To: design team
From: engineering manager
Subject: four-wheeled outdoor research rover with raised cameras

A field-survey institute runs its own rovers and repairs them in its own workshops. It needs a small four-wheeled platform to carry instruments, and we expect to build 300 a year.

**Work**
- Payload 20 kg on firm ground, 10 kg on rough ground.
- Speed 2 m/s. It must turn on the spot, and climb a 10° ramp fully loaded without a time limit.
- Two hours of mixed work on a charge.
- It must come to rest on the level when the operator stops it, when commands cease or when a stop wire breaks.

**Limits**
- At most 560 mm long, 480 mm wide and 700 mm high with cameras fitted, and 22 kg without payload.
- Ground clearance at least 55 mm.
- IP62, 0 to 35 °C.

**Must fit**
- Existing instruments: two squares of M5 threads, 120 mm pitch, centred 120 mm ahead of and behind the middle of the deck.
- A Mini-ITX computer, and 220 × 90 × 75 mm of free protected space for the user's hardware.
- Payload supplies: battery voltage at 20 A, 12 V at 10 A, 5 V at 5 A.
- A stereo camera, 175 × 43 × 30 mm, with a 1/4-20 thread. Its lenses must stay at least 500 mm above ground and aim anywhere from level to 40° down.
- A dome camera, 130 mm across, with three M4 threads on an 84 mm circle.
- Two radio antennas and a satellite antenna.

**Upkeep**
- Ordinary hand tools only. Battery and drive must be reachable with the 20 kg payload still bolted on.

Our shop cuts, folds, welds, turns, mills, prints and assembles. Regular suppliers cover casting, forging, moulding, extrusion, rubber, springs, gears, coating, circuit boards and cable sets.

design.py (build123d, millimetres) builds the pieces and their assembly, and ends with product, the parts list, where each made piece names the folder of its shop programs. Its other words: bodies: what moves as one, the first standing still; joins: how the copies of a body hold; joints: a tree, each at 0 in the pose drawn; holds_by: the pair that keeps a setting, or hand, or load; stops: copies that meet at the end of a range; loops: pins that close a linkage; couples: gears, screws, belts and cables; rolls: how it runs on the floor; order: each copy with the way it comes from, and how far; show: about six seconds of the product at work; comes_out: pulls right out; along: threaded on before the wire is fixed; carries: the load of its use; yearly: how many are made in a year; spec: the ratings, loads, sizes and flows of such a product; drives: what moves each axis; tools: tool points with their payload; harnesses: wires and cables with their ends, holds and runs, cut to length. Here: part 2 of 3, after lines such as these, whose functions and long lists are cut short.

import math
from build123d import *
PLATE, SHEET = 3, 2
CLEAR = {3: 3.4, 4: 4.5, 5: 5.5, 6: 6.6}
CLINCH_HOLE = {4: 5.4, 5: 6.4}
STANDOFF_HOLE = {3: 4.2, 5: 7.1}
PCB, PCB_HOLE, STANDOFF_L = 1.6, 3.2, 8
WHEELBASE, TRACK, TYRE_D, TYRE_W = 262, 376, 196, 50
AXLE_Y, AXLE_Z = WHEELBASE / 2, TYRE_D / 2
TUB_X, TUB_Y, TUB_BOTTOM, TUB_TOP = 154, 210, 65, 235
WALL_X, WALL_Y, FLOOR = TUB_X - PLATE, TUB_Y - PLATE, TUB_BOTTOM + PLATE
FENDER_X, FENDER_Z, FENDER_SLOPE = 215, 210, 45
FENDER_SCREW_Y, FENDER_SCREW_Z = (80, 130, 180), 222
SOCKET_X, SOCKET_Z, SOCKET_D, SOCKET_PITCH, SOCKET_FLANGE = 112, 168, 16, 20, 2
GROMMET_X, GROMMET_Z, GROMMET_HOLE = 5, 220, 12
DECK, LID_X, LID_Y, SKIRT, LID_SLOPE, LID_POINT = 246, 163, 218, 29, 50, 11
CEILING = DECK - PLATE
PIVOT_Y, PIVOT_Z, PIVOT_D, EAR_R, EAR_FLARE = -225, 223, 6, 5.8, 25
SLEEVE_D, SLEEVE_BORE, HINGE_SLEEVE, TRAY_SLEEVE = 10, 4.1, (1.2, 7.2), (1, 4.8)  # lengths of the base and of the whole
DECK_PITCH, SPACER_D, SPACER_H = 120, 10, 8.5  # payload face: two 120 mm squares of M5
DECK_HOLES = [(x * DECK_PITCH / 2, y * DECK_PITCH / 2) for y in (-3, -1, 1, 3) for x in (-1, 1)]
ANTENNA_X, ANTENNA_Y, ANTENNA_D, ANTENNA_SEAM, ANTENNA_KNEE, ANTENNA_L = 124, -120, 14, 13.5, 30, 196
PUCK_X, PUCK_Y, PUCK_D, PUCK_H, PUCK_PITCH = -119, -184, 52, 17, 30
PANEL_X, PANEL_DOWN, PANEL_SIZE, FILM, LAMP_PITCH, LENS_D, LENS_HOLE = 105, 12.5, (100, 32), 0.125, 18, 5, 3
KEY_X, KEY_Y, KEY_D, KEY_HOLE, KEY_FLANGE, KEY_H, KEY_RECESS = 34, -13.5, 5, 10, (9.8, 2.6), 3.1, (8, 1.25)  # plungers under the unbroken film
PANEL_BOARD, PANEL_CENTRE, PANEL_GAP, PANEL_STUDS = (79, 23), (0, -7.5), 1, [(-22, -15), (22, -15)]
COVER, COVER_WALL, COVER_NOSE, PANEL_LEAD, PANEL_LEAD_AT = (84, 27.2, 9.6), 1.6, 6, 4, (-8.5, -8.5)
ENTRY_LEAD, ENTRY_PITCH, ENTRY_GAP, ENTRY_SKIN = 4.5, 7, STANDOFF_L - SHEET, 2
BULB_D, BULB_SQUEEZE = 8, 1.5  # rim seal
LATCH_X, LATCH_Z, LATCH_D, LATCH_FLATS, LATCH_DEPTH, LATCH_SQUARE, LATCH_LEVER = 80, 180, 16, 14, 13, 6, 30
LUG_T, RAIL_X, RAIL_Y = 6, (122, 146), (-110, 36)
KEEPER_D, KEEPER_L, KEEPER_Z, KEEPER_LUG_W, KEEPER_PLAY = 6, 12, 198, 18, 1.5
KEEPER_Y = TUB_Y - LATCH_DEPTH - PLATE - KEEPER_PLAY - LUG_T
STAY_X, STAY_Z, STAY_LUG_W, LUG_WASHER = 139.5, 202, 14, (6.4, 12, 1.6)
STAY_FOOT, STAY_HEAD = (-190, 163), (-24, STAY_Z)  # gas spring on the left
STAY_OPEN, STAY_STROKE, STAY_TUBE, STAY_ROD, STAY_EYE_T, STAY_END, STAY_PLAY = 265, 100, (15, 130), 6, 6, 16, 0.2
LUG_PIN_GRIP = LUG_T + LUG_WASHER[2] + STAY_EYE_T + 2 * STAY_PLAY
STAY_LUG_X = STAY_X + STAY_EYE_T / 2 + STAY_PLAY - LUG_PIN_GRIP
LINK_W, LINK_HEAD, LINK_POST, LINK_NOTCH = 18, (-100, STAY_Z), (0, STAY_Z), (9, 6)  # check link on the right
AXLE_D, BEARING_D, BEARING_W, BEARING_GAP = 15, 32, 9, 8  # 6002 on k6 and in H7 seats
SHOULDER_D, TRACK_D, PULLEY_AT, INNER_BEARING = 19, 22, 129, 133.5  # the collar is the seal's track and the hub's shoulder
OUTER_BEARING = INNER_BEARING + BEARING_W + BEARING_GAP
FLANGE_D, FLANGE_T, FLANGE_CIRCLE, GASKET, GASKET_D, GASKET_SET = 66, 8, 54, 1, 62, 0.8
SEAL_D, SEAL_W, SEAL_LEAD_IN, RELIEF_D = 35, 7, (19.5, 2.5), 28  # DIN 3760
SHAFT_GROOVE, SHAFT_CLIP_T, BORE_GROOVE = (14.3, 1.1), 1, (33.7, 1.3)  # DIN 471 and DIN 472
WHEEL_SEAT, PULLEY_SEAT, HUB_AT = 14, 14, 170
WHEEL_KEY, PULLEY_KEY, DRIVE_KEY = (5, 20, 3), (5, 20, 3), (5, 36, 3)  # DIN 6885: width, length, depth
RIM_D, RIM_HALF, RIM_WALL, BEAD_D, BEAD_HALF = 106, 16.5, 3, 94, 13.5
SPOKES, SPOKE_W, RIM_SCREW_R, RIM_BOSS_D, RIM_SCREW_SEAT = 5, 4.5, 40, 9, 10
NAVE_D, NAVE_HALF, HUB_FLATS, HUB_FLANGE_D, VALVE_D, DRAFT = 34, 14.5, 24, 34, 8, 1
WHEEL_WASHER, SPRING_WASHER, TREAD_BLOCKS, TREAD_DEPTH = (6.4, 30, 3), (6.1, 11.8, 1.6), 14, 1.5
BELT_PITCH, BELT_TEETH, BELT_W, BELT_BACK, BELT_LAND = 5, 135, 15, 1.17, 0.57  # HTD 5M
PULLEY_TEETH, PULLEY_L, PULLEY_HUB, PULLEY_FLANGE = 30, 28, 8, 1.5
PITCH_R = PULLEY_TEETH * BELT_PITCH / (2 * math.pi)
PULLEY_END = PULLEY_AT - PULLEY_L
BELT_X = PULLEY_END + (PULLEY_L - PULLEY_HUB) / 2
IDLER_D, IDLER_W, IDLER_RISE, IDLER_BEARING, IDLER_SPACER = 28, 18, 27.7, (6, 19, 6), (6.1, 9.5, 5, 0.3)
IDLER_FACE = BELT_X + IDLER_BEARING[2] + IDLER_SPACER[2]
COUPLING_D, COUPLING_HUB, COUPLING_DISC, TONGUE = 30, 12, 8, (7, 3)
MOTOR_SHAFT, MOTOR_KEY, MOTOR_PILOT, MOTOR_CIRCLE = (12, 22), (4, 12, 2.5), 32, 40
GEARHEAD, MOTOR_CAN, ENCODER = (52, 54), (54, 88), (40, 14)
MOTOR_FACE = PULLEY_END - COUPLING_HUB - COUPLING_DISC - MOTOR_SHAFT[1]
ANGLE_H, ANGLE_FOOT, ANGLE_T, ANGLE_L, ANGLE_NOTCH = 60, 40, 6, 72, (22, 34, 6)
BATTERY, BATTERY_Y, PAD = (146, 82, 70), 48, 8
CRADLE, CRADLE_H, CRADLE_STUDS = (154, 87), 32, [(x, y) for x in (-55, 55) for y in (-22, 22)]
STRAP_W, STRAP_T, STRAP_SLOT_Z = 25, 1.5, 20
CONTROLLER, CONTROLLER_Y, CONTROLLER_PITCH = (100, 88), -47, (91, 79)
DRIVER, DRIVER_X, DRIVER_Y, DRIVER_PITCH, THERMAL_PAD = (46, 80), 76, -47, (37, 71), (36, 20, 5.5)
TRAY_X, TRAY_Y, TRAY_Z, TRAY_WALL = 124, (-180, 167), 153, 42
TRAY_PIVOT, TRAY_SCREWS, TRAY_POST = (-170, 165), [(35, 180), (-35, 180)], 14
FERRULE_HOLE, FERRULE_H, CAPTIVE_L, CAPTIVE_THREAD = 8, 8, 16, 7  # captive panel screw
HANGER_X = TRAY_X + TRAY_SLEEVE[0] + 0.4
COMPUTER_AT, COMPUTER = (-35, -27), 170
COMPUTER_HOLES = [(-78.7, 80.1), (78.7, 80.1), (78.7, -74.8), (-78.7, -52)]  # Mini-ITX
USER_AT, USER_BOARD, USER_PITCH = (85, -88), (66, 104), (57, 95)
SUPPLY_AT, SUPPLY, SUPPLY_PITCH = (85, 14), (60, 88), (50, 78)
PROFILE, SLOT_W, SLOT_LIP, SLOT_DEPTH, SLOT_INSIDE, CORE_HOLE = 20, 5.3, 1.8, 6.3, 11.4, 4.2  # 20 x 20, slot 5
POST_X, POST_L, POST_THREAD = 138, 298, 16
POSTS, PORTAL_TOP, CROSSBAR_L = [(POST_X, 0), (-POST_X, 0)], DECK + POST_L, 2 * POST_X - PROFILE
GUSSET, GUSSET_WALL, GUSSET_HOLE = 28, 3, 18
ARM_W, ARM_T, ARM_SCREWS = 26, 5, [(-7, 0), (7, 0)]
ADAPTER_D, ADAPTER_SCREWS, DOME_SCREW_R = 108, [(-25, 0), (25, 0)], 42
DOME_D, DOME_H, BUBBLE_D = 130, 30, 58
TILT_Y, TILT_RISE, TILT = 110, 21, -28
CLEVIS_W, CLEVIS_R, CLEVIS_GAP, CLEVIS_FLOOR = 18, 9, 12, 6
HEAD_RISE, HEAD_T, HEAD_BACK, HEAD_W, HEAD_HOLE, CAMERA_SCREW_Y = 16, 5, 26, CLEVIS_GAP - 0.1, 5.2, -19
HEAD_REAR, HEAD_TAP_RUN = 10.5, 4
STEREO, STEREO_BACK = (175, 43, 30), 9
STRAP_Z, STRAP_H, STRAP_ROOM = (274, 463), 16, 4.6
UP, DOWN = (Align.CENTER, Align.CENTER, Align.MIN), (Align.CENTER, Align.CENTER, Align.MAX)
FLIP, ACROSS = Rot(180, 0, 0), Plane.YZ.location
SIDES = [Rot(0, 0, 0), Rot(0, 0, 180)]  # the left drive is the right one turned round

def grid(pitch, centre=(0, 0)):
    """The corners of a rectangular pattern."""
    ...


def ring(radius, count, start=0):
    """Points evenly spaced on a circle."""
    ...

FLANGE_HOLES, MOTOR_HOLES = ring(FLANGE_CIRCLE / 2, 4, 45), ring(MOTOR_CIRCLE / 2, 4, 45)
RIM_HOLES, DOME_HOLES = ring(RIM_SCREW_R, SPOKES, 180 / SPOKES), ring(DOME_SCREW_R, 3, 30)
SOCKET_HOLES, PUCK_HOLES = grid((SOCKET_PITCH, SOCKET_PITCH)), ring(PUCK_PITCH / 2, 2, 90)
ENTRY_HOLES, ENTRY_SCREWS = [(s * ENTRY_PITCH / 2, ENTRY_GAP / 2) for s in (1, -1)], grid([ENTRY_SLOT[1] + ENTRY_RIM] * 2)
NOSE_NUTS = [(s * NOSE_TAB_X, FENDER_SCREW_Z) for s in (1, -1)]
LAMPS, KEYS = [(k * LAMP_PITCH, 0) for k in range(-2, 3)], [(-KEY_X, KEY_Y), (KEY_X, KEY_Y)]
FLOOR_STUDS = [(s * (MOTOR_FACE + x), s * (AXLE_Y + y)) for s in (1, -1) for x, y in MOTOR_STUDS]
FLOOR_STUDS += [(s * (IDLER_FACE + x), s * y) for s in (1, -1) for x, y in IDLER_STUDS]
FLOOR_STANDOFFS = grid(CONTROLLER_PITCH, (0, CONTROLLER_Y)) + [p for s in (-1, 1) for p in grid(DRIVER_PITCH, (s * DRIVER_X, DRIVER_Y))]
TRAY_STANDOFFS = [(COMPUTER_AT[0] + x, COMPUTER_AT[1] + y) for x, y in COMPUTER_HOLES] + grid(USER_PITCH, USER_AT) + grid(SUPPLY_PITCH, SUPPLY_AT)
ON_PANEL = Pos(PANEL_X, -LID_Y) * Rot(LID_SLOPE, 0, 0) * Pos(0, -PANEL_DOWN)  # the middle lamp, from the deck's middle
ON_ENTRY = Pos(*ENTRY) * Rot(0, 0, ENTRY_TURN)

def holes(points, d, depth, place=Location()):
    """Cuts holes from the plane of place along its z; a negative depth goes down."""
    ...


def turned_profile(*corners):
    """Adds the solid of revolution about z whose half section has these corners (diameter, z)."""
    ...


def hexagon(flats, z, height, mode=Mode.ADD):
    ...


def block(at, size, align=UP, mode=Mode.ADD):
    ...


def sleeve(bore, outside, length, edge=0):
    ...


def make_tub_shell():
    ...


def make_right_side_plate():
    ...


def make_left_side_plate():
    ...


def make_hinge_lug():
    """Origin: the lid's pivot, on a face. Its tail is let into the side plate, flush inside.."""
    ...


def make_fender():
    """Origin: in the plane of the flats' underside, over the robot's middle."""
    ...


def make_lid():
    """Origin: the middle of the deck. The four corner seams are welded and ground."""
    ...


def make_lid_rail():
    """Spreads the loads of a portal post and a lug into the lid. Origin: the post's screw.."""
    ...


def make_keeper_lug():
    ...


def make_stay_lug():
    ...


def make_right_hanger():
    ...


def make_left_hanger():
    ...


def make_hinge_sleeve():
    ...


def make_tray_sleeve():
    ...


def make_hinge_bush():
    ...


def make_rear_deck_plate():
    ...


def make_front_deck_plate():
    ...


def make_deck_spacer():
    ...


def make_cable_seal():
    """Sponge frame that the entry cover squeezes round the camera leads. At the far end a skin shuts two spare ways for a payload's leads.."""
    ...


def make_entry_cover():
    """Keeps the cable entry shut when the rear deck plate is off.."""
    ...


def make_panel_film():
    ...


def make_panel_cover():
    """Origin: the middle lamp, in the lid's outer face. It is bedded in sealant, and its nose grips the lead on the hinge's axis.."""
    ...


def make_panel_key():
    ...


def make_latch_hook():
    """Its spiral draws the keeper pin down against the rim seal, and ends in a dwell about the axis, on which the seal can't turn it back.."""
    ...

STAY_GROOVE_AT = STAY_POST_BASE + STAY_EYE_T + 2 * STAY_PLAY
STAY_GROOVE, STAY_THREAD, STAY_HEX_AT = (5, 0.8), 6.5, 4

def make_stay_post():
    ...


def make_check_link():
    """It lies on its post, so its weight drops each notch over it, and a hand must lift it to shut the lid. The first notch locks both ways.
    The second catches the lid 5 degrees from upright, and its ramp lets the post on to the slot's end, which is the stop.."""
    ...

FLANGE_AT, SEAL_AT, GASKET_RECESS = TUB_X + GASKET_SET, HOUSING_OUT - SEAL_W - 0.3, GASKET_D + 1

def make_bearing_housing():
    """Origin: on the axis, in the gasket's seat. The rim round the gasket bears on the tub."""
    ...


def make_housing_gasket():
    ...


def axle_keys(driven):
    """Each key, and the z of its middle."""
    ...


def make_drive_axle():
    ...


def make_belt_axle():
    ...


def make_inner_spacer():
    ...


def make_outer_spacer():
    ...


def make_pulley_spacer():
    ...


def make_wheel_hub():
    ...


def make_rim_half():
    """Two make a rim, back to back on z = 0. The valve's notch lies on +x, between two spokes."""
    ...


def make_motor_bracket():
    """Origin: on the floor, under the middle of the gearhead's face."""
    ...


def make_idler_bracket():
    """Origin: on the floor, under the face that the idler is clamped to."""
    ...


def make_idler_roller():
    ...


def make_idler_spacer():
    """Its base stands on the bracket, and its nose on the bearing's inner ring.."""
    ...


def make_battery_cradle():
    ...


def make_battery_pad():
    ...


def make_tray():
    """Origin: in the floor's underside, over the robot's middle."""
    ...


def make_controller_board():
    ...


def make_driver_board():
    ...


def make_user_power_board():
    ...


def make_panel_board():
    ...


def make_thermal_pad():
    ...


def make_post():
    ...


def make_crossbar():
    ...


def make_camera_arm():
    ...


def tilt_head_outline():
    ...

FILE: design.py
def make_tilt_head():
    """Origin: on the tilt axis. The camera's 1/4-20 screw passes its tail, and a lock screw in its back bears on the clamp screw."""
    with BuildPart() as head:
        extrude(ACROSS * tilt_head_outline(), HEAD_W / 2, both=True)
        holes([(0, CAMERA_SCREW_Y)], CLEAR[6], HEAD_RISE)
        holes([(0, 0)], HEAD_HOLE, CLEVIS_GAP, Pos(-CLEVIS_GAP / 2, 0) * ACROSS)
        holes([(0, 0)], 5, HEAD_REAR, Plane.XZ.location)
        holes([(0, 0)], 4.2, -HEAD_TAP_RUN, Plane.XZ.location)
    return head.part


# Standard parts

def shank(d, length):
    turned_profile((0, 0), (d, 0), (d, 0.12 * d - length), (0.76 * d, -length), (0, -length))


def cap_screw(d, length):
    head, key = {3: (5.5, 2.5), 4: (7, 3), 5: (8.5, 4), 6: (10, 5)}[d]
    with BuildPart() as screw:
        turned_profile((0, 0), (head, 0), (head, 0.9 * d), (0.9 * head, d), (0, d))
        hexagon(key, d, -0.55 * d, Mode.SUBTRACT)
        shank(d, length)
    return screw.part


def button_screw(d, length):
    head, height = 1.9 * d, 0.55 * d
    with BuildPart() as screw:
        with BuildSketch(Plane.XZ):
            with BuildLine():
                Polyline((0.22 * head, height), (0, height), (0, 0), (head / 2, 0), (head / 2, 0.15 * height))
                RadiusArc((head / 2, 0.15 * height), (0.22 * head, height), -0.6 * head)
            make_face()
        revolve(axis=Axis.Z)
        hexagon((d + 1) / 2, height, -0.6 * height, Mode.SUBTRACT)
        shank(d, length)
    return screw.part


def countersunk_screw(d, length):
    with BuildPart() as screw:
        turned_profile((0, 0), (2.24 * d, 0), (0, -1.12 * d))
        shank(d, length)
        hexagon((d + 1) / 2, 0, -0.45 * d, Mode.SUBTRACT)
    return screw.part


def make_wheel_screw():
    with BuildPart() as screw:
        turned_profile((0, 0), (11.6, 0), (11.6, 3.4), (9.8, 4), (0, 4))
        hexagon(10, 0, 4, Mode.INTERSECT)
        shank(6, 14)
    return screw.part


def make_spring_washer():
    bore, outside, t = SPRING_WASHER
    with BuildPart() as washer:
        add(sleeve(bore, outside, t))
        block(Pos(outside / 2, 0, t / 2) * Rot(20, 0, 0), (outside, 1, 4 * t), Align.CENTER, Mode.SUBTRACT)
    return washer.part


def make_fender_screw():
    with BuildPart() as screw:
        turned_profile((0, 0), (8, 0), (8, 1.2), (7.4, 1.5), (0, 1.5))
        shank(4, 8)
        hexagon(2, 1.5, -2, Mode.SUBTRACT)
    return screw.part


def make_lug_pin():
    d, grip = PIVOT_D, LUG_PIN_GRIP
    with BuildPart() as part:
        turned_profile((0, -1.5), (9, -1.5), (9, 0), (d, 0), (d, grip + 2.3), (d - 1.4, grip + 3), (0, grip + 3))
        add(Pos(0, 0, grip) * sleeve(STAY_GROOVE[0], 9, STAY_GROOVE[1]), mode=Mode.SUBTRACT)
    return part.part


def knurled_head(d, height):
    turned_profile((0, 0), (d, 0), (d, height - 0.6), (d - 1.2, height), (0, height))
    holes(ring(d / 2 + 0.2, 20), 1, height)


def make_camera_screw():
    with BuildPart() as screw:
        knurled_head(10, 5)
        hexagon(4, 5, -3, Mode.SUBTRACT)
        shank(6.35, 11)
    return screw.part


def make_tray_thumbscrew():
    """Its waist runs in the ferrule's lip, which its thread can't pass."""
    with BuildPart() as screw:
        knurled_head(14, 7)
        shank(5, CAPTIVE_L)
        add(FLIP * sleeve(3.8, 6, CAPTIVE_L - CAPTIVE_THREAD), mode=Mode.SUBTRACT)
    return screw.part


def make_tray_ferrule():
    with BuildPart() as ferrule:
        turned_profile((CLEAR[5], -1.4), (FERRULE_HOLE, -1.4), (FERRULE_HOLE, 0), (11, 0), (11, FERRULE_H), (4.1, FERRULE_H), (4.1, FERRULE_H - 1), (CLEAR[5], FERRULE_H - 1))
    return ferrule.part


def thumb_screw(length):
    with BuildPart() as screw:
        turned_profile((0, 0), (10, 0), (10, 3.5), (17, 3.5), (17, 6.8), (15.6, 7.5), (0, 7.5))
        holes(ring(8.8, 24), 1.2, 8)
        shank(5, length)
    return screw.part


def nut(d, flats, height, flange=0):
    with BuildPart() as part:
        hexagon(flats, 0, height)
        if flange:
            Cylinder(flange / 2, 1, align=UP)
        Hole(d / 2)
    return part.part


def lock_nut(d):
    flats, metal, height = {3: (5.5, 2.4, 4), 4: (7, 3.2, 5), 5: (8, 4.7, 6.2)}[d]
    with BuildPart() as part:
        hexagon(flats, 0, metal)
        turned_profile((0, metal), (flats - 0.4, metal), (flats - 0.4, height - 0.5), (flats - 1.4, height), (0, height))
        Hole(d / 2)
    return part.part


def clinch_nut():
    with BuildPart() as part:
        turned_profile((4, -0.9), (CLINCH_HOLE[4], -0.9), (CLINCH_HOLE[4], 0), (7.9, 0), (7.9, 2), (4, 2))
    return part.part


def make_deck_nut():
    with BuildPart() as part:
        turned_profile((5, -1), (CLINCH_HOLE[5], -1), (CLINCH_HOLE[5], 0), (8.75, 0), (8.75, 3), (6, 3), (6, 10.2), (0, 10.2), (0, 8), (5, 8))
    return part.part


def blind_standoff(d, length, depth):
    with BuildPart() as part:
        Cylinder(STANDOFF_HOLE[d] / 2, length, align=UP)
        holes([(0, 0)], d, -depth, Pos(0, 0, length))
    return part.part


def pin(d, length):
    with BuildPart() as part:
        Cylinder(d / 2, length, align=UP)
        chamfer(part.edges().sort_by(Axis.Z)[-1], 0.1 * d)
    return part.part


def make_keeper_pin():
    d = KEEPER_D
    with BuildPart() as part:
        turned_profile((0, -3.6), (5, -3.2), (9, -1.6), (10.5, 0), (d, 0), (d, KEEPER_L - 1.5), (d - 1.4, KEEPER_L), (0, KEEPER_L))
        with PolarLocations(d / 2 - 0.35, 6):  # the ridges stand at 6.3 before it is driven
            Cylinder(0.4, LUG_T, align=UP)
    return part.part


def parallel_key(key):
    with BuildPart() as part:
        with BuildSketch():
            SlotOverall(key[1], key[0], rotation=90)
        extrude(amount=key[0])
    return part.part


def make_slot_nut():
    with BuildPart() as part:
        with BuildSketch(Plane.YZ):
            Polygon((-4, 0), (-4, -2.4), (-2.7, -3.7), (2.7, -3.7), (4, -2.4), (4, 0), (2.4, 0), (2.4, 0.8), (-2.4, 0.8), (-2.4, 0), align=None)
        extrude(amount=5.75, both=True)
        Cylinder(2.5, 10, mode=Mode.SUBTRACT)
    return part.part


def make_shaft_circlip():
    r = SHAFT_GROOVE[0] / 2
    with BuildPart() as clip:
        with BuildSketch():
            with Locations((0, 0.4)):
                Circle(r + 1.8)
            with Locations((-3.4, -8.2), (3.4, -8.2)):
                Circle(1.8)
                Circle(0.85, mode=Mode.SUBTRACT)
            Circle(r, mode=Mode.SUBTRACT)
            Rectangle(3.3, 2 * r, align=(Align.CENTER, Align.MAX), mode=Mode.SUBTRACT)
        extrude(amount=SHAFT_CLIP_T)
    return clip.part


def make_bore_circlip():
    r = BORE_GROOVE[0] / 2
    with BuildPart() as clip:
        with BuildSketch():
            Circle(r)
            with Locations((0, -0.6)):
                Circle(r - 2.6, mode=Mode.SUBTRACT)
            with Locations((-5.8, -12.4), (5.8, -12.4)):
                Circle(2.2)
                Circle(1.25, mode=Mode.SUBTRACT)
            Rectangle(6.6, 2 * r, align=(Align.CENTER, Align.MAX), mode=Mode.SUBTRACT)
        extrude(amount=1.2)
    return clip.part


def make_shaft_seal():
    with BuildPart() as seal:
        turned_profile((SEAL_D - 0.8, 0), (SEAL_D, 0.7), (SEAL_D, SEAL_W - 0.7), (SEAL_D - 0.8, SEAL_W), (32, SEAL_W), (32, 2), (26.2, 2), (27, 6.2),
                       (25.2, 6.6), (TRACK_D, 5), (24.9, 2), (25.1, 0))
    return seal.part


def make_grommet():
    with BuildPart() as grommet:
        turned_profile((4, 2), (16, 2), (16, 0), (GROMMET_HOLE, 0), (GROMMET_HOLE, -PLATE), (13.6, -PLATE), (GROMMET_HOLE - 1, -PLATE - 2.5), (6, -PLATE - 2.5), (4, -PLATE))
    return grommet.part


def make_panel_lens():
    with BuildPart() as lens:
        turned_profile((0, -2.7), (LENS_HOLE - 0.1, -2.7), (LENS_HOLE - 0.1, 0), (LENS_D, 0), (LENS_D, 1), (0, 1))
        fillet(lens.edges().sort_by(Axis.Z)[-1], 0.8)
    return lens.part


def make_tie_base():
    with BuildPart() as base:
        Box(9, 9, 4.5, align=UP)
        Box(5, 9, 3.3, align=UP, mode=Mode.SUBTRACT)
        Box(15, 15, 1.5, align=UP)
    return base.part


def make_gusset():
    """Origin: in the corner; its legs lie along x and y."""
    with BuildPart() as gusset:
        with BuildSketch():
            Polygon((0, 0), (GUSSET, 0), (GUSSET, GUSSET_WALL + 1), (GUSSET_WALL + 1, GUSSET), (0, GUSSET), align=None)
        extrude(amount=PROFILE / 2, both=True)
        block((GUSSET_WALL, GUSSET_WALL), (GUSSET, GUSSET, PROFILE - 5), (Align.MIN, Align.MIN, Align.CENTER), Mode.SUBTRACT)
        for leg in GUSSET_LEGS:
            holes([(0, 0)], CLEAR[5], GUSSET_WALL, leg)
            block(leg * Pos(GUSSET - GUSSET_HOLE - 1.5, 0), (3, SLOT_W - 0.3, 0.9), DOWN)  # locates in the slot
    return gusset.part


def make_rim_seal():
    """Origin: in the plane of the tub's rim. Four straight lengths, mitred and vulcanised."""
    x, y, bulb = TUB_X - PLATE / 2, TUB_Y - PLATE / 2, CEILING - TUB_TOP + BULB_SQUEEZE - BULB_D / 2
    with BuildPart() as seal:
        with BuildLine() as rim:
            Polyline((x, 0), (x, y), (-x, y), (-x, -y), (x, -y), close=True)
        with BuildSketch(Pos(x, 0) * Plane.XZ.location):
            Polygon((-3, -6), (3, -6), (3, 1.5), (1.5, 3), (-1.5, 3), (-3, 1.5), align=None)
            Rectangle(PLATE - 0.4, 6, align=(Align.CENTER, Align.MAX), mode=Mode.SUBTRACT)
            with Locations((0, bulb)):
                Circle(BULB_D / 2)
        sweep(path=rim.wire(), transition=Transition.RIGHT)
    return seal.part


# Bought units

def tyre_section(inset):
    """The half section of the tyre, so far under its skin."""
    r, w, bead, foot = TYRE_D / 2 - inset, TYRE_W / 2 - inset, BEAD_D / 2, BEAD_HALF - inset
    shoulder, heel = (r - 11 + inset / 2, w - 3.5), (RIM_D / 2 + 0.5, RIM_HALF - inset)
    with BuildSketch(Plane.XZ) as section:
        with BuildLine():
            for s in (1, -1):
                Polyline((bead, 0), (bead, s * foot), (heel[0], s * foot), (heel[0], s * heel[1]))
                ThreePointArc((heel[0], s * heel[1]), (73, s * w), (shoulder[0], s * shoulder[1]))
            ThreePointArc(shoulder, (r, 0), (shoulder[0], -shoulder[1]))
        make_face()
    return section.sketch


def make_tyre():
    r, step = TYRE_D / 2, 360 / TREAD_BLOCKS
    wave = [ring(r - drop, 1, share * step)[0] for drop, share in ((16, 0), (8, 0.03), (4.5, 0.2), (4.5, 0.5), (9, 0.74))]
    with BuildSketch() as groove:  # one hook of the shoulder pattern
        for arc in (wave[0:3], wave[2:5]):
            SlotArc(Edge.make_three_point_arc(*arc), 1.6)
    with BuildPart() as tyre:
        revolve(tyre_section(0), Axis.Z)
        for side in (Location(), FLIP):
            with BuildSketch(side * Pos(0, 0, 7)):
                with PolarLocations(0, TREAD_BLOCKS):
                    add(groove.sketch)
            extrude(amount=TYRE_W / 2, mode=Mode.SUBTRACT)
            add(side * Pos(0, 0, 3) * sleeve(TYRE_D - 10, TYRE_D + 10, 2), mode=Mode.SUBTRACT)
        revolve(tyre_section(TREAD_DEPTH), Axis.Z)
        revolve(tyre_section(4), Axis.Z, mode=Mode.SUBTRACT)
    return tyre.part


def make_inner_tube():
    bead = BEAD_D / 2
    with BuildPart() as tube:
        revolve(tyre_section(4), Axis.Z)
        revolve(Pos(1, 0) * tyre_section(6), Axis.Z, mode=Mode.SUBTRACT)
        with BuildLine(Plane.XZ) as stem:
            FilletPolyline((bead + 0.5, 0), (bead - 15, 0), (bead - 15, RIM_HALF + 2), radius=7)
        with BuildSketch(Plane.YZ.offset(bead + 0.5)):
            Circle(VALVE_D / 2)
        sweep(path=stem.wire())
        cap = Pos(bead - 15, 0, RIM_HALF - 2)
        with Locations(cap):
            Cylinder(VALVE_D / 2 + 0.8, 9, align=UP)
        holes(ring(VALVE_D / 2 + 1, 12), 1.2, 9, cap)  # the valve cap's ribs
    return tube.part


def keyed_bore(d, key):
    Cylinder(d / 2, 3 * PULLEY_L, mode=Mode.SUBTRACT)
    Box(d / 2 + key[0] - key[2] + 0.3, key[0], 3 * PULLEY_L, align=(Align.MIN, Align.CENTER, Align.CENTER), mode=Mode.SUBTRACT)


def pulley(flanged):
    """The driving pulley's flanges guide the belt. The other has none, so that the belt slides on."""
    tip, flange = PITCH_R - BELT_LAND, 51
    with BuildPart() as part:
        Cylinder(33 / 2, PULLEY_HUB, align=UP)
        with BuildSketch(Plane.XY.offset(PULLEY_HUB)):
            Circle(tip)
            with PolarLocations(tip, PULLEY_TEETH):
                SlotOverall(4.3, 3.3, mode=Mode.SUBTRACT)
        extrude(amount=PULLEY_L - PULLEY_HUB)
        if flanged:
            with Locations((0, 0, PULLEY_HUB), (0, 0, PULLEY_L - PULLEY_FLANGE)):
                Cylinder(flange / 2, PULLEY_FLANGE, align=UP)
        keyed_bore(PULLEY_SEAT, PULLEY_KEY)
        holes([(0, PULLEY_HUB / 2)], 5, -flange, Plane.XZ.location)
    return part.part


def belt_path():
    """The pitch line, clockwise from the driving pulley's front: each stretch's length and curvature."""
    wrap = IDLER_D / 2 + BELT_BACK
    apart = math.hypot(AXLE_Y, IDLER_RISE)
    dip = math.asin((PITCH_R + wrap) / apart) - math.atan2(IDLER_RISE, AXLE_Y)
    run = math.sqrt(apart ** 2 - (PITCH_R + wrap) ** 2)
    return [(PITCH_R * math.pi / 2, -1 / PITCH_R), (WHEELBASE, 0), (PITCH_R * (math.pi + dip), -1 / PITCH_R), (run, 0),
            (2 * wrap * dip, 1 / wrap), (run, 0), (PITCH_R * (math.pi / 2 + dip), -1 / PITCH_R)]


def belt_point(s, out):
    """The point s along the pitch line, and so far outside it."""
    x, y, heading = AXLE_Y + PITCH_R, 0, -math.pi / 2
    s %= sum(length for length, _ in belt_path())
    for length, curve in belt_path():
        part = min(s, length)
        if curve:
            x += (math.sin(heading + curve * part) - math.sin(heading)) / curve
            y -= (math.cos(heading + curve * part) - math.cos(heading)) / curve
        else:
            x, y = x + part * math.cos(heading), y + part * math.sin(heading)
        heading, s = heading + curve * part, s - part
    return x - out * math.sin(heading), y + out * math.cos(heading)


def make_belt():
    tooth = [(-1.6, 0), (-1.3, 1.3), (-0.5, 1.95), (0.5, 1.95), (1.3, 1.3), (1.6, 0)]
    with BuildPart() as belt:
        with BuildSketch(Plane.XY.offset(-BELT_W / 2)):
            with BuildLine():
                s = 0
                for length, curve in belt_path():
                    a, middle, b = (belt_point(s + length * k / 2, BELT_BACK) for k in range(3))
                    ThreePointArc(a, middle, b) if curve else Line(a, b)
                    s += length
            make_face()
            Polygon(*[belt_point(k * BELT_PITCH + u, -BELT_LAND - depth) for k in range(BELT_TEETH) for u, depth in tooth][::-1], align=None, mode=Mode.SUBTRACT)
        extrude(amount=BELT_W)
    return belt.part


def coupling_hub(bore, key, turn):
    with BuildPart() as hub:
        Cylinder(COUPLING_D / 2, COUPLING_HUB + TONGUE[1], align=UP)
        for s in (-1, 1):
            block(Rot(0, 0, turn) * Pos(0, s * (COUPLING_D + TONGUE[0]) / 2, COUPLING_HUB), (COUPLING_D, COUPLING_D, TONGUE[1]), mode=Mode.SUBTRACT)
        keyed_bore(bore, key)
        holes([(0, COUPLING_HUB / 2)], 5, -COUPLING_D, Plane.XZ.location)
    return hub.part


def make_coupling_disc():
    with BuildPart() as disc:
        Cylinder(COUPLING_D / 2, COUPLING_DISC, align=UP)
        block((0, 0, 0), (COUPLING_D, TONGUE[0], TONGUE[1] + 0.2), mode=Mode.SUBTRACT)
        block((0, 0, COUPLING_DISC), (TONGUE[0], COUPLING_D, TONGUE[1] + 0.2), DOWN, Mode.SUBTRACT)
    return disc.part


def set_screw():
    with BuildPart() as screw:
        shank(5, 8)
        hexagon(2.5, 0, -3, Mode.SUBTRACT)
    return screw.part


def make_gearhead():
    d, length = GEARHEAD
    with BuildPart() as head:
        turned_profile((0, -length), (d, -length), (d, -1), (d - 2, 0), (MOTOR_PILOT - 0.05, 0), (MOTOR_PILOT - 0.05, 3),
                       (MOTOR_SHAFT[0] + 0.06, 3), (MOTOR_SHAFT[0] + 0.06, -16), (0, -16))
        holes(MOTOR_HOLES, 5, -10)
    return head.part


def make_motor():
    d, length = MOTOR_CAN
    with BuildPart() as motor:
        turned_profile((0, 0), (d, 0), (d, 14 - length), (d - 2, 14 - length), (d - 2, 2 - length), (d - 6, -length), (0, -length))
    return motor.part


def make_encoder():
    d, length = ENCODER
    with BuildPart() as encoder:
        Cylinder(d / 2, length, align=DOWN)
        block((0, d / 2, -2), (15, 8, 10), DOWN)  # socket
    return encoder.part


def make_motor_shaft():
    d, length = MOTOR_SHAFT
    with BuildPart() as shaft:
        turned_profile((0, -15.9), (d, -15.9), (d, length - 1), (d - 1, length - 0.5), (0, length - 0.5))
        block((d / 2 - 0.5, 0, length - 14), (MOTOR_KEY[0], *MOTOR_KEY[:2]))  # its key
    return shaft.part


def make_battery():
    with BuildPart() as battery:
        Box(*BATTERY, align=UP)
        fillet(battery.edges(), 3)
    return battery.part


def make_battery_strap():
    """Over the battery, down through the cradle's slots, and back on itself."""
    x, top, slot, t = BATTERY[0] / 2, SHEET + PAD + BATTERY[2], STRAP_SLOT_Z + 2, STRAP_T
    out = CRADLE[0] / 2
    with BuildPart() as strap:
        with BuildSketch(Plane.XZ):
            Polygon((0, top), (x, top), (x, slot - t), (out + t, slot - t), (out + t, CRADLE_H + 1), (x + 2 * t, CRADLE_H + 8), (x + 2 * t, top - 10), (x + t, top - 10),
                    (x + t, top + t), (0, top + t), align=None)
            Polygon((x + t, slot), (out, slot), (out, CRADLE_H + 0.5), (x + t, CRADLE_H + 7), align=None, mode=Mode.SUBTRACT)
            mirror(about=Plane.YZ)
        extrude(amount=STRAP_W / 2, both=True)
    return strap.part


COMPUTER_PORTS = {"lan": (36, -85, 9), "usb": (14, -85, 9), "power": (68, -30, 14), "link": (74, -56, 10), "left radio": (-62, -72, 5), "right radio": (58, -72, 5)}


def make_computer():
    with BuildPart() as computer:
        Box(COMPUTER, COMPUTER, PCB, align=UP)
        holes(COMPUTER_HOLES, PCB_HOLE, PCB)
        block((-5, 5, PCB), (84, 84, 20))  # heat sink and fan
        for k in range(-5, 6):
            block((-5 + 7 * k, 5, PCB + 4), (4, 84, 16), mode=Mode.SUBTRACT)
        block((-5, 5, PCB + 20), (80, 80, 12))
        add(Pos(-5, 5, PCB + 22) * sleeve(30, 76, 10), mode=Mode.SUBTRACT)
        for y in (58, 68):  # memory
            block((0, y, PCB), (133, 4, 30))
        for x, y, z in (COMPUTER_PORTS["lan"], COMPUTER_PORTS["usb"], (-8, -85, 9)):
            block((x, y + 10, PCB), (17, 20, 2 * (z - PCB)))
        for name, size in (("power", (10, 10)), ("link", (12, 5)), ("left radio", (16, 18)), ("right radio", (16, 18))):
            x, y, z = COMPUTER_PORTS[name]
            block((x, y, PCB), (*size, z - PCB))
    return computer.part


SUPPLY_PORT = (0, 36, 14)


def make_dc_supply():
    with BuildPart() as supply:
        Box(*SUPPLY, PCB, align=UP)
        holes(grid(SUPPLY_PITCH), PCB_HOLE, PCB)
        block((0, -3, PCB), (56, 58, 24))
        for k in range(-3, 4):
            block((7 * k, -3, PCB + 13), (4, 58, 11), mode=Mode.SUBTRACT)
        block((*SUPPLY_PORT[:2], PCB), (27, 10, SUPPLY_PORT[2] - PCB))
    return supply.part

def make_charge_socket():
    with BuildPart() as socket:
        with BuildSketch():
            RectangleRounded(SOCKET_PITCH + 7, SOCKET_PITCH + 7, 3)
        extrude(amount=SOCKET_FLANGE)
        turned_profile((0, -10), (SOCKET_D, -10), (SOCKET_D, 10), (SOCKET_D - 3, 10), (SOCKET_D - 3, 3), (0, 3))
        holes(SOCKET_HOLES, CLEAR[3], SOCKET_FLANGE)
        holes(ring(3, 2), 2, -5, Pos(0, 0, 3))
    return socket.part


def make_latch_housing():
    with BuildPart() as housing:
        Cylinder(LATCH_D / 2, LATCH_DEPTH - 0.2, align=DOWN)
        Box(LATCH_FLATS, LATCH_D, LATCH_DEPTH, align=DOWN, mode=Mode.INTERSECT)
        Cylinder(10, 2, align=UP)
        Cylinder(5.05, 3 * LATCH_DEPTH, mode=Mode.SUBTRACT)
    return housing.part


def make_latch_lever():
    with BuildPart() as lever:
        with BuildSketch(Plane.YZ) as side:
            Polygon((7, 2.1), (7, 6), (5 - LATCH_LEVER, 6), (5 - LATCH_LEVER, 23), (-LATCH_LEVER, 23), (-LATCH_LEVER, 2.1), align=None)
            fillet(side.vertices().sort_by_distance((-LATCH_LEVER, 2.1))[0], 4)
        extrude(amount=6, both=True)
        turned_profile((0, 3), (10, 3), (10, -LATCH_DEPTH), (0, -LATCH_DEPTH))
        block((0, 0, -LATCH_DEPTH), (LATCH_SQUARE, LATCH_SQUARE, PLATE - 0.2), DOWN)
        holes([(0, 0)], 4, 10, Pos(0, 0, -LATCH_DEPTH - PLATE))
    return lever.part


def stay_part(d, length):
    """Adds an eye, its shoulder, and a round body along x."""
    with BuildSketch() as eye:
        Circle(6)
        Rectangle(STAY_END - 3, 9.6, align=(Align.MIN, Align.CENTER))
        Circle(PIVOT_D / 2 + 0.05, mode=Mode.SUBTRACT)
    extrude(eye.sketch, STAY_EYE_T / 2, both=True)
    for across, reach in ((10.8, -3), (d, length)):
        with BuildSketch(Plane.YZ.offset(STAY_END)) as section:
            Circle(across / 2)
        extrude(section.sketch, reach)


def make_stay_tube():
    with BuildPart() as tube:
        stay_part(*STAY_TUBE)
        holes([(0, 0)], STAY_ROD + 0.1, STAY_TUBE[1], Pos(STAY_END + 6, 0) * ACROSS)
    return tube.part


def make_stay_rod():
    with BuildPart() as rod:
        stay_part(STAY_ROD, STAY_OPEN - STAY_STROKE - 2 * STAY_END - 8)
    return rod.part


def make_antenna_bulkhead():
    with BuildPart() as bulkhead:
        hexagon(9.5, -PLATE, -2)
        turned_profile((0, -11), (4, -11), (4, -PLATE), (6.35, -PLATE), (6.35, 8), (0, 8))
    return bulkhead.part


def make_antenna_base():
    d = ANTENNA_D
    with BuildPart() as base:
        turned_profile((6.35, 3), (d - 1, 3), (d, 3.5), (d, ANTENNA_SEAM - 0.5), (d - 1, ANTENNA_SEAM), (8, ANTENNA_SEAM), (8, ANTENNA_SEAM + 6), (0, ANTENNA_SEAM + 6),
                       (0, 8), (6.35, 8))
    return base.part


def make_antenna_swivel():
    d = ANTENNA_D
    with BuildPart() as swivel:
        turned_profile((0, ANTENNA_SEAM), (d - 1, ANTENNA_SEAM), (d, ANTENNA_SEAM + 0.5), (d, ANTENNA_KNEE - 8), (0, ANTENNA_KNEE - 8))
        with BuildSketch(Plane.YZ):
            SlotCenterPoint((0, ANTENNA_KNEE - 4), (0, ANTENNA_KNEE), 11)
        extrude(amount=3, both=True)
        with Locations((0, 0, ANTENNA_KNEE)):
            Cylinder(1.5, d - 1, rotation=(0, 90, 0))
        holes([(0, 0)], 8.1, 6.1, Pos(0, 0, ANTENNA_SEAM))
    return swivel.part


def make_antenna_rod():
    """Origin: on its knuckle."""
    d, length = ANTENNA_D, ANTENNA_L - ANTENNA_KNEE
    with BuildPart() as rod:
        turned_profile((0, -7.5), (d, -7.5), (d, 12), (11, length), (0, length))
        with BuildSketch(Plane.YZ):
            Circle(7.5)
            Polygon((-7.5, 0), (7.5, 0), (7.5, length + 1), (-7.5, length - 10), align=None)
        extrude(amount=d, both=True, mode=Mode.INTERSECT)
        Box(6, 2 * d, 16, mode=Mode.SUBTRACT)
        Cylinder(1.55, d, rotation=(0, 90, 0), mode=Mode.SUBTRACT)
    return rod.part


def make_satellite_puck():
    with BuildPart() as puck:
        Cylinder(PUCK_D / 2, PUCK_H, align=UP)
        fillet(puck.edges().sort_by(Axis.Z)[-1], 4)
        chamfer(puck.edges().sort_by(Axis.Z)[0], 1)
        holes(PUCK_HOLES, 3, 7)
    return puck.part


def make_dome_camera():
    with BuildPart() as camera:
        turned_profile((0, -4), (68, -4), (68, 0), (ADAPTER_D, 0), (ADAPTER_D + 2, -6), (DOME_D - 8, -6), (DOME_D - 2, -9), (DOME_D, -14), (DOME_D - 1, -14.3),
                       (DOME_D, -14.6), (DOME_D - 1, -22), (DOME_D - 6, -24), (112, -24.5), (110, -26), (74, -DOME_H + 1), (64, -DOME_H - 1), (BUBBLE_D, -DOME_H - 1),
                       (BUBBLE_D, -DOME_H), (0, -DOME_H))
        holes(DOME_HOLES, 4, -8)
        with BuildSketch(Pos(ADAPTER_D / 2 + 1, 0, -7)):  # cable outlet
            RectangleRounded(12, 22, 2)
        extrude(amount=6.5, taper=10)
        block((ADAPTER_D / 2 + 0.5, 0, -6), (10, 8, 6), (Align.MIN, Align.CENTER, Align.MIN), Mode.SUBTRACT)
        cover_screws = ring(DOME_D / 2 - 9, 2, 20)
        holes(cover_screws, 7, -10, Pos(0, 0, -22))
        for x, y in cover_screws:
            add(Pos(x, y, -22) * FLIP * button_screw(3, 6))
    return camera.part


def make_dome_bubble():
    with BuildPart() as bubble:
        Sphere(BUBBLE_D / 2, arc_size2=0, align=DOWN)
        Sphere(BUBBLE_D / 2 - 2, arc_size2=0, align=DOWN, mode=Mode.SUBTRACT)
    return bubble.part


def make_dome_lens():
    with BuildPart() as lens:
        Sphere(BUBBLE_D / 2 - 6, arc_size2=0, align=DOWN)
        holes([(0, 0)], 14, 8, Rot(-130, 0, 0) * Pos(0, 0, BUBBLE_D / 2 - 10))
    return lens.part


def make_stereo_camera():
    """Origin: the middle of its underside; it looks along y."""
    width, depth, height = STEREO
    front = Pos(0, depth / 2, height / 2) * Plane.XZ.location
    with BuildPart() as camera:
        with BuildSketch(front):
            RectangleRounded(width, height, 12)
        extrude(amount=depth)
        fillet(camera.faces().sort_by(Axis.Y)[0].edges(), 1.5)
        with BuildSketch(front):
            RectangleRounded(width - 4, height - 4, 10)
        extrude(amount=0.6, mode=Mode.SUBTRACT)
        holes(ring(60, 2), 18, 3, front)  # lenses
        holes([(0, STEREO_BACK + CAMERA_SCREW_Y)], 6.35, 7)  # 1/4-20 tripod thread
    return camera.part


def make_cable_strap():
    with BuildPart() as strap:
        with BuildSketch(Pos(-STRAP_ROOM / 2, 0)):
            RectangleRounded(PROFILE + STRAP_ROOM + 5, PROFILE + 5, 4)
            RectangleRounded(PROFILE + STRAP_ROOM, PROFILE, 1, mode=Mode.SUBTRACT)
        extrude(amount=STRAP_H / 2, both=True)
    return strap.part


# Places

def up(z):
    return Pos(0, 0, z)


def facing(origin, x, z):
    return Plane(origin, x_dir=x, z_dir=z).location


AXLES = [side * Pos(0, y, AXLE_Z) * ACROSS for side in SIDES for y in (AXLE_Y, -AXLE_Y)]  # front right, rear right, rear left, front left
SHAFTS = [place * Rot(0, 0, turn) for place, turn in zip(AXLES, (180, 208.8) * 2)]  # as the belt's teeth set them
WHEELS = [place * up(TRACK / 2) * Rot(0, 0, turn) for place, turn in zip(SHAFTS, (-120, 120) * 2)]
DRIVEN, BELTED = SHAFTS[::2], SHAFTS[1::2]
RIM_SEATS = [wheel * Rot(0, 0, (2 * k + 1) * 180 / SPOKES) * Pos(RIM_SCREW_R, 0) for wheel in WHEELS for k in range(SPOKES)]
IDLERS = [side * up(AXLE_Z + IDLER_RISE) * ACROSS for side in SIDES]
RADIAL = Rot(-90, 0, 0)
FENDER_SEATS = [end * facing((s * TUB_X, y, FENDER_SCREW_Z), (0, 1, 0), (s, 0, 0)) for end in SIDES for s in (1, -1) for y in FENDER_SCREW_Y]
FENDER_SEATS += [end * facing((x, TUB_Y, z), (1, 0, 0), (0, 1, 0)) for end in SIDES for x, z in NOSE_NUTS]
HOUSING_SEATS = [place * Pos(x, y) for place in AXLES for x, y in FLANGE_HOLES]
PIVOTS = [facing((0, PIVOT_Y, PIVOT_Z), (0, 1, 0), (s, 0, 0)) for s in (1, -1)]
TRAY_PIVOTS = [facing((0, *TRAY_PIVOT), (0, 1, 0), (s, 0, 0)) for s in (1, -1)]
LATCHES = [facing((s * LATCH_X, TUB_Y, LATCH_Z), (-1, 0, 0), (0, 1, 0)) for s in (1, -1)]
KEEPERS = [facing((s * LATCH_X, KEEPER_Y, KEEPER_Z), (-1, 0, 0), (0, 1, 0)) for s in (1, -1)]
STAY_LUGS = [facing((s * STAY_LUG_X, *head), (0, s, 0), (s, 0, 0)) for s, head in ((1, LINK_HEAD), (-1, STAY_HEAD))]
SOCKET = facing((SOCKET_X, -TUB_Y, SOCKET_Z), (1, 0, 0), (0, -1, 0))
PANEL = up(DECK) * ON_PANEL
PANEL_SEATS, ENTRY_SEATS = [PANEL * Pos(x, y) for x, y in PANEL_STUDS], [up(DECK) * ON_ENTRY * Pos(x, y) for x, y in ENTRY_SCREWS]
STAY_WAY = Vector(0, *STAY_HEAD) - Vector(0, *STAY_FOOT)
STAY_POSTS = [facing((s * WALL_X, *post), (0, -s, 0), (-s, 0, 0)) for s, post in ((1, LINK_POST), (-1, STAY_FOOT))]
ANTENNAS = [Pos(s * ANTENNA_X, ANTENNA_Y, DECK) for s in (1, -1)]
BOARD_Z, TRAY_BOARD_Z = TUB_BOTTOM + STANDOFF_L, TRAY_Z + STANDOFF_L
BAR_Z, UNDER_BAR = PORTAL_TOP - PROFILE / 2, PORTAL_TOP - PROFILE
GUSSETS = [facing((s * CROSSBAR_L / 2, 0, UNDER_BAR), (-s, 0, 0), (0, -s, 0)) for s in (1, -1)]
GUSSET_LEGS = [facing((GUSSET_HOLE, 0, 0), (1, 0, 0), (0, 1, 0)), facing((0, GUSSET_HOLE, 0), (0, 1, 0), (1, 0, 0))]
SLOT_SEATS = [gusset * leg for leg in GUSSET_LEGS for gusset in GUSSETS]  # on a profile's face, x along its slot
SLOT_SEATS += [Pos(x, y, UNDER_BAR) * FLIP for x, y in ADAPTER_SCREWS]
ARM_SEATS = [Pos(x, y, PORTAL_TOP) for x, y in ARM_SCREWS]
TILT_AXIS = Pos(0, TILT_Y, PORTAL_TOP + ARM_T + TILT_RISE)
TILTED = TILT_AXIS * Rot(TILT, 0, 0)
ON_STEREO = TILTED * Pos(0, -STEREO_BACK, HEAD_RISE)
DOME_Z = UNDER_BAR - PLATE
TIES = {  # x along the bundle
    "riser": facing((-72, -WALL_Y, 166), (0, 0, 1), (0, 1, 0)),
    "hinge": facing((-48, -WALL_Y, 212), (2, 0, 1), (0, 1, 0)),
    "panel": facing((GROMMET_X, -WALL_Y, 160), (0, 0, -1), (0, 1, 0)),
    "satellite": facing((-95, -WALL_Y, 170), (0, 0, -1), (0, 1, 0)),
    "charge": facing((75, -WALL_Y, 138), (-1, 0, 0), (0, 1, 0)),
    "motor": facing((-84, 22, FLOOR), (0, 1, 0), (0, 0, 1)),
    "encoder": facing((-93, 55, FLOOR), (0, 1, 0), (0, 0, 1)),
    "tray": facing((66, TRAY_PIVOT[0], TRAY_Z + SHEET), (2, 1, 0), (0, 0, 1)),
}

if __name__ == "__main__":
    def at(places, piece):
        return [place * piece for place in places]

    def on(points, z, piece, turn=Location()):
        return at([Pos(x, y, z) * turn for x, y in points], piece)

    def along(axes, piece, *distances, turn=Location()):
        return at([axis * up(z) * turn for axis in axes for z in distances], piece)

    def keyed(axes, key, seat, z):
        return along(axes, parallel_key(key), INNER_BEARING + z, turn=Pos(seat / 2 - key[2], 0) * ACROSS)

    assembly = Compound(children=[
        up(TUB_BOTTOM) * make_tub_shell(),  # Tub shell-1
        Pos(WALL_X, 0) * ACROSS * make_right_side_plate(),  # Right side plate-1
        Pos(-TUB_X, 0) * ACROSS * make_left_side_plate(),  # Left side plate-1
        *on([(WALL_X, PIVOT_Y), (-WALL_X - LUG_T, PIVOT_Y)], PIVOT_Z, make_hinge_lug(), ACROSS),  # Hinge lug
        *on(FLOOR_STUDS, TUB_BOTTOM, pin(5, 16)),  # Floor stud
        *on(CRADLE_STUDS, TUB_BOTTOM, pin(4, 10), Pos(0, BATTERY_Y)),  # Cradle stud
        *on(FLOOR_STANDOFFS, TUB_BOTTOM, blind_standoff(3, STANDOFF_L, 4)),  # Standoff
        *on(TRAY_STANDOFFS, TRAY_Z, blind_standoff(3, STANDOFF_L, 4)),  # Standoff
        *along(FENDER_SEATS, clinch_nut(), -PLATE, turn=FLIP),  # Fender nut
        *along(HOUSING_SEATS, clinch_nut(), WALL_X, turn=FLIP),  # Housing nut
        *along(SIDES, make_fender(), FENDER_Z - SHEET),  # Fender
        *along(FENDER_SEATS, make_fender_screw(), SHEET),  # Fender screw
        up(TUB_TOP) * make_rim_seal(),  # Rim seal-1
        SOCKET * make_charge_socket(),  # Charge socket-1
        *at([SOCKET * Pos(x, y, SOCKET_FLANGE) for x, y in SOCKET_HOLES], button_screw(3, 6)),  # Socket screw
        facing((GROMMET_X, -TUB_Y, GROMMET_Z), (1, 0, 0), (0, -1, 0)) * make_grommet(),  # Grommet-1
        *at(TIES.values(), make_tie_base()),  # Tie base

        *along(AXLES, make_bearing_housing(), FLANGE_AT),  # Bearing housing
        *along(AXLES, make_housing_gasket(), TUB_X),  # Housing gasket
        *along(HOUSING_SEATS, cap_screw(4, 14), FLANGE_AT + FLANGE_T),  # Housing screw
        *along(DRIVEN, make_drive_axle(), INNER_BEARING),  # Drive axle
        *along(BELTED, make_belt_axle(), INNER_BEARING),  # Belt axle
        *along(AXLES, sleeve(AXLE_D, 20.4, BEARING_W), INNER_BEARING, OUTER_BEARING),  # Axle bearing inner
        *along(AXLES, sleeve(21, BEARING_D, BEARING_W, 0.3), INNER_BEARING, OUTER_BEARING),  # Axle bearing outer
        *along(AXLES, make_inner_spacer(), INNER_BEARING + BEARING_W),  # Inner spacer
        *along(AXLES, make_outer_spacer(), INNER_BEARING + BEARING_W),  # Outer spacer
        *along(AXLES, make_shaft_circlip(), INNER_BEARING - SHAFT_CLIP_T),  # Shaft circlip
        *along(AXLES, make_bore_circlip(), INNER_BEARING, turn=FLIP),  # Bore circlip
        *along(AXLES, make_shaft_seal(), SEAL_AT + SEAL_W, turn=FLIP),  # Shaft seal

        *keyed(SHAFTS, WHEEL_KEY, WHEEL_SEAT, axle_keys(True)[1][1]),  # Wheel key
        *along(SHAFTS, make_wheel_hub(), HUB_AT),  # Wheel hub
        *at([wheel * turn for wheel in WHEELS for turn in (FLIP, Location())], make_rim_half()),  # Rim half
        *at(WHEELS, make_tyre()),  # Tyre
        *at(WHEELS, make_inner_tube()),  # Inner tube
        *along(RIM_SEATS, cap_screw(3, 25), -RIM_SCREW_SEAT, turn=FLIP),  # Rim screw
        *along(RIM_SEATS, lock_nut(3), RIM_SCREW_SEAT),  # Rim nut
        *along(WHEELS, sleeve(*WHEEL_WASHER), NAVE_HALF),  # Wheel washer
        *along(WHEELS, make_spring_washer(), NAVE_HALF + WHEEL_WASHER[2]),  # Spring washer
        *along(WHEELS, make_wheel_screw(), NAVE_HALF + WHEEL_WASHER[2] + SPRING_WASHER[2]),  # Wheel screw

        *keyed(DRIVEN, DRIVE_KEY, PULLEY_SEAT, axle_keys(True)[0][1]),  # Drive key
        *keyed(BELTED, PULLEY_KEY, PULLEY_SEAT, axle_keys(False)[0][1]),  # Pulley key
        *along(SHAFTS, make_pulley_spacer(), PULLEY_AT),  # Pulley spacer
        *along(DRIVEN, pulley(flanged=True), PULLEY_AT, turn=FLIP),  # Pulley
        *along(BELTED, pulley(flanged=False), PULLEY_AT, turn=FLIP),  # Plain pulley
        *along(SHAFTS, set_screw(), PULLEY_AT - PULLEY_HUB / 2, turn=FLIP * RADIAL * up(PULLEY_SEAT / 2 + 8)),  # Pulley set screw
        *at([side * Pos(BELT_X, 0, AXLE_Z) * ACROSS for side in SIDES], make_belt()),  # Belt
        *along(DRIVEN, coupling_hub(PULLEY_SEAT, PULLEY_KEY, 0), PULLEY_END, turn=FLIP),  # Coupling axle hub
        *along(DRIVEN, make_coupling_disc(), PULLEY_END - COUPLING_HUB, turn=FLIP),  # Coupling disc
        *along(DRIVEN, coupling_hub(MOTOR_SHAFT[0], MOTOR_KEY, 90), PULLEY_END - 2 * COUPLING_HUB - COUPLING_DISC),  # Coupling motor hub
        *along(DRIVEN, set_screw(), PULLEY_END - COUPLING_HUB / 2, turn=FLIP * RADIAL * up(PULLEY_SEAT / 2 + 8)),  # Coupling set screw
        *along(DRIVEN, set_screw(), PULLEY_END - 1.5 * COUPLING_HUB - COUPLING_DISC, turn=RADIAL * up(MOTOR_SHAFT[0] / 2 + 8)),  # Coupling set screw
        *at([side * Pos(MOTOR_FACE, AXLE_Y, FLOOR) for side in SIDES], make_motor_bracket()),  # Motor bracket
        *along(AXLES[::2], make_gearhead(), MOTOR_FACE),  # Gearhead
        *along(AXLES[::2], make_motor(), MOTOR_FACE - GEARHEAD[1]),  # Motor
        *along(AXLES[::2], make_encoder(), MOTOR_FACE - GEARHEAD[1] - MOTOR_CAN[1]),  # Encoder
        *along(DRIVEN, make_motor_shaft(), MOTOR_FACE),  # Motor shaft
        *at([a * Pos(x, y, MOTOR_FACE + ANGLE_T) for a in DRIVEN for x, y in MOTOR_HOLES], cap_screw(5, 14)),  # Motor screw
        *on(FLOOR_STUDS[:8], FLOOR + ANGLE_T, nut(5, 8, 5, 11.8)),  # Floor nut
        *on(FLOOR_STUDS[8:], FLOOR + PLATE, nut(5, 8, 5, 11.8)),  # Floor nut
        *at([side * Pos(IDLER_FACE, 0, FLOOR) for side in SIDES], make_idler_bracket()),  # Idler bracket
        *along(IDLERS, make_idler_roller(), BELT_X + IDLER_W / 2, turn=FLIP),  # Idler roller
        *along(IDLERS, sleeve(IDLER_BEARING[0], 10.2, IDLER_BEARING[2]), BELT_X, BELT_X - IDLER_BEARING[2]),  # Idler bearing inner
        *along(IDLERS, sleeve(10.8, *IDLER_BEARING[1:], 0.3), BELT_X, BELT_X - IDLER_BEARING[2]),  # Idler bearing outer
        *along(IDLERS, make_idler_spacer(), IDLER_FACE, turn=FLIP),  # Idler spacer
        *along(IDLERS, cap_screw(6, 30), BELT_X - IDLER_BEARING[2], turn=FLIP),  # Idler screw
        *along(IDLERS, nut(6, 10, 6, 14.2), IDLER_FACE + PLATE),  # Idler nut

        Pos(0, BATTERY_Y, FLOOR) * make_battery_cradle(),  # Battery cradle-1
        *on(CRADLE_STUDS, FLOOR + SHEET, nut(4, 7, 4.6, 10), Pos(0, BATTERY_Y)),  # Cradle nut
        Pos(0, BATTERY_Y, FLOOR + SHEET) * make_battery_pad(),  # Battery pad-1
        Pos(0, BATTERY_Y, FLOOR + SHEET + PAD) * make_battery(),  # Battery-1
        Pos(0, BATTERY_Y, FLOOR) * make_battery_strap(),  # Battery strap-1
        Pos(0, CONTROLLER_Y, BOARD_Z) * make_controller_board(),  # Controller board-1
        *on([(-DRIVER_X, DRIVER_Y), (DRIVER_X, DRIVER_Y)], FLOOR, make_thermal_pad()),  # Thermal pad
        *at([Pos(0, DRIVER_Y, BOARD_Z) * side * Pos(DRIVER_X, 0) for side in SIDES], make_driver_board()),  # Driver board
        *on(FLOOR_STANDOFFS, BOARD_Z + PCB, button_screw(3, 5)),  # Board screw
        *on(TRAY_STANDOFFS, TRAY_BOARD_Z + PCB, button_screw(3, 5)),  # Board screw

        *at(LATCHES, make_latch_housing()),  # Latch housing
        *at(LATCHES, make_latch_lever()),  # Latch lever
        *along(LATCHES, nut(LATCH_D, 19, 3), -PLATE, turn=FLIP),  # Latch nut
        *along(LATCHES, make_latch_hook(), -LATCH_DEPTH - PLATE),  # Latch hook
        *along(LATCHES, sleeve(4.3, 12, 1), -LATCH_DEPTH - PLATE, turn=FLIP),  # Latch washer
        *along(LATCHES, button_screw(4, 8), -LATCH_DEPTH - PLATE - 1, turn=FLIP),  # Latch screw
        *at(STAY_POSTS, make_stay_post()),  # Stay post
        *along(STAY_POSTS, countersunk_screw(4, 8), -PLATE, turn=FLIP),  # Stay post screw
        *along(STAY_POSTS, sleeve(STAY_GROOVE[0], 11, 0.7), STAY_GROOVE_AT),  # Stay clip
        *along(STAY_LUGS, sleeve(STAY_GROOVE[0], 11, 0.7), LUG_PIN_GRIP),  # Stay clip
        facing((-STAY_X, *STAY_FOOT), STAY_WAY, (1, 0, 0)) * make_stay_rod(),  # Stay rod-1
        facing((-STAY_X, *STAY_HEAD), -STAY_WAY, (1, 0, 0)) * make_stay_tube(),  # Stay tube-1
        Pos(STAY_X - STAY_EYE_T / 2, *LINK_HEAD) * ACROSS * make_check_link(),  # Check link-1

        up(DECK) * make_lid(),  # Lid-1
        Pos(POST_X, 0, CEILING - LUG_T) * make_lid_rail(),  # Lid rail-1
        Pos(-POST_X, 0, CEILING) * Rot(0, 180, 0) * make_lid_rail(),  # Lid rail-2
        *at(KEEPERS, make_keeper_lug()),  # Keeper lug
        *at(KEEPERS, make_keeper_pin()),  # Keeper pin
        *at(STAY_LUGS, make_stay_lug()),  # Stay lug
        *at(STAY_LUGS, make_lug_pin()),  # Lug pin
        *along(STAY_LUGS, sleeve(*LUG_WASHER), LUG_T),  # Lug washer
        Pos(HANGER_X, *TRAY_PIVOT) * ACROSS * make_right_hanger(),  # Right hanger-1
        Pos(-HANGER_X, *TRAY_PIVOT) * ACROSS * make_left_hanger(),  # Left hanger-1
        *along(PIVOTS, make_hinge_bush(), LID_X - PLATE),  # Hinge bush
        *along(PIVOTS, make_hinge_sleeve(), WALL_X + LUG_T),  # Hinge sleeve
        *along(PIVOTS, button_screw(4, 16), WALL_X + LUG_T + HINGE_SLEEVE[1]),  # Hinge screw
        *along(PIVOTS, clinch_nut(), WALL_X, turn=FLIP),  # Hinge nut
        *on(DECK_HOLES, CEILING, make_deck_nut(), FLIP),  # Deck nut
        *on(DECK_HOLES, DECK, make_deck_spacer()),  # Deck spacer
        Pos(0, -DECK_PITCH, DECK + SPACER_H) * make_rear_deck_plate(),  # Rear deck plate-1
        Pos(0, DECK_PITCH, DECK + SPACER_H) * make_front_deck_plate(),  # Front deck plate-1
        *on(DECK_HOLES, DECK + SPACER_H + PLATE, thumb_screw(18)),  # Deck thumbscrew
        up(DECK) * ON_ENTRY * make_cable_seal(),  # Cable seal-1
        up(DECK + ENTRY_GAP) * ON_ENTRY * make_entry_cover(),  # Entry cover-1
        *along(ENTRY_SEATS, blind_standoff(3, STANDOFF_L, 4), STANDOFF_L, turn=FLIP),  # Standoff
        *along(ENTRY_SEATS, button_screw(3, 6), -PLATE, turn=FLIP),  # Entry screw
        PANEL * make_panel_film(),  # Panel film-1
        *at([PANEL * Pos(x, y, FILM) for x, y in LAMPS], make_panel_lens()),  # Panel lens
        *at([PANEL * Pos(x, y, -KEY_H) for x, y in KEYS], make_panel_key()),  # Panel key
        *along(PANEL_SEATS, pin(3, 18), 0, turn=FLIP),  # Panel stud
        *along(PANEL_SEATS, sleeve(PCB_HOLE, 7, PANEL_GAP), -PLATE, turn=FLIP),  # Panel washer
        PANEL * up(-PLATE - PANEL_GAP - PCB) * make_panel_board(),  # Panel board-1
        PANEL * make_panel_cover(),  # Panel cover-1
        *along(PANEL_SEATS, lock_nut(3), -PLATE - COVER[2], turn=FLIP),  # Panel nut
        *at(ANTENNAS, make_antenna_bulkhead()),  # Antenna bulkhead
        *at(ANTENNAS, nut(6.35, 8, 2)),  # Antenna nut
        *at(ANTENNAS, make_antenna_base()),  # Antenna base
        *at(ANTENNAS, make_antenna_swivel()),  # Antenna swivel
        *along(ANTENNAS, make_antenna_rod(), ANTENNA_KNEE),  # Antenna rod
        Pos(PUCK_X, PUCK_Y, DECK) * make_satellite_puck(),  # Satellite puck-1
        *on(PUCK_HOLES, CEILING, button_screw(3, 8), Pos(PUCK_X, PUCK_Y) * FLIP),  # Puck screw

        up(TRAY_Z) * make_tray(),  # Tray-1
        *along(TRAY_PIVOTS, make_tray_sleeve(), TRAY_X),  # Tray sleeve
        *along(TRAY_PIVOTS, button_screw(4, 12), TRAY_X + TRAY_SLEEVE[1]),  # Tray pivot screw
        *along(TRAY_PIVOTS, lock_nut(4), TRAY_X - SHEET, turn=FLIP),  # Tray nut
        *on(TRAY_SCREWS, DECK, blind_standoff(5, TRAY_POST, 8), FLIP),  # Tray post

        *on(TRAY_SCREWS, DECK - TRAY_POST - SHEET, make_tray_ferrule(), FLIP),  # Tray ferrule
        *on(TRAY_SCREWS, DECK - TRAY_POST - SHEET - FERRULE_H, make_tray_thumbscrew(), FLIP),  # Tray thumbscrew
        Pos(*COMPUTER_AT, TRAY_BOARD_Z) * make_computer(),  # Computer-1
        Pos(*USER_AT, TRAY_BOARD_Z) * make_user_power_board(),  # User power board-1
        Pos(*SUPPLY_AT, TRAY_BOARD_Z) * make_dc_supply(),  # DC supply-1

        *on(POSTS, DECK, make_post()),  # Post
        *on(POSTS, CEILING - LUG_T, button_screw(5, 20), FLIP),  # Post screw
        Pos(-CROSSBAR_L / 2, 0, BAR_Z) * ACROSS * make_crossbar(),  # Crossbar-1
        *at(GUSSETS, make_gusset()),  # Gusset
        up(PORTAL_TOP) * make_camera_arm(),  # Camera arm-1
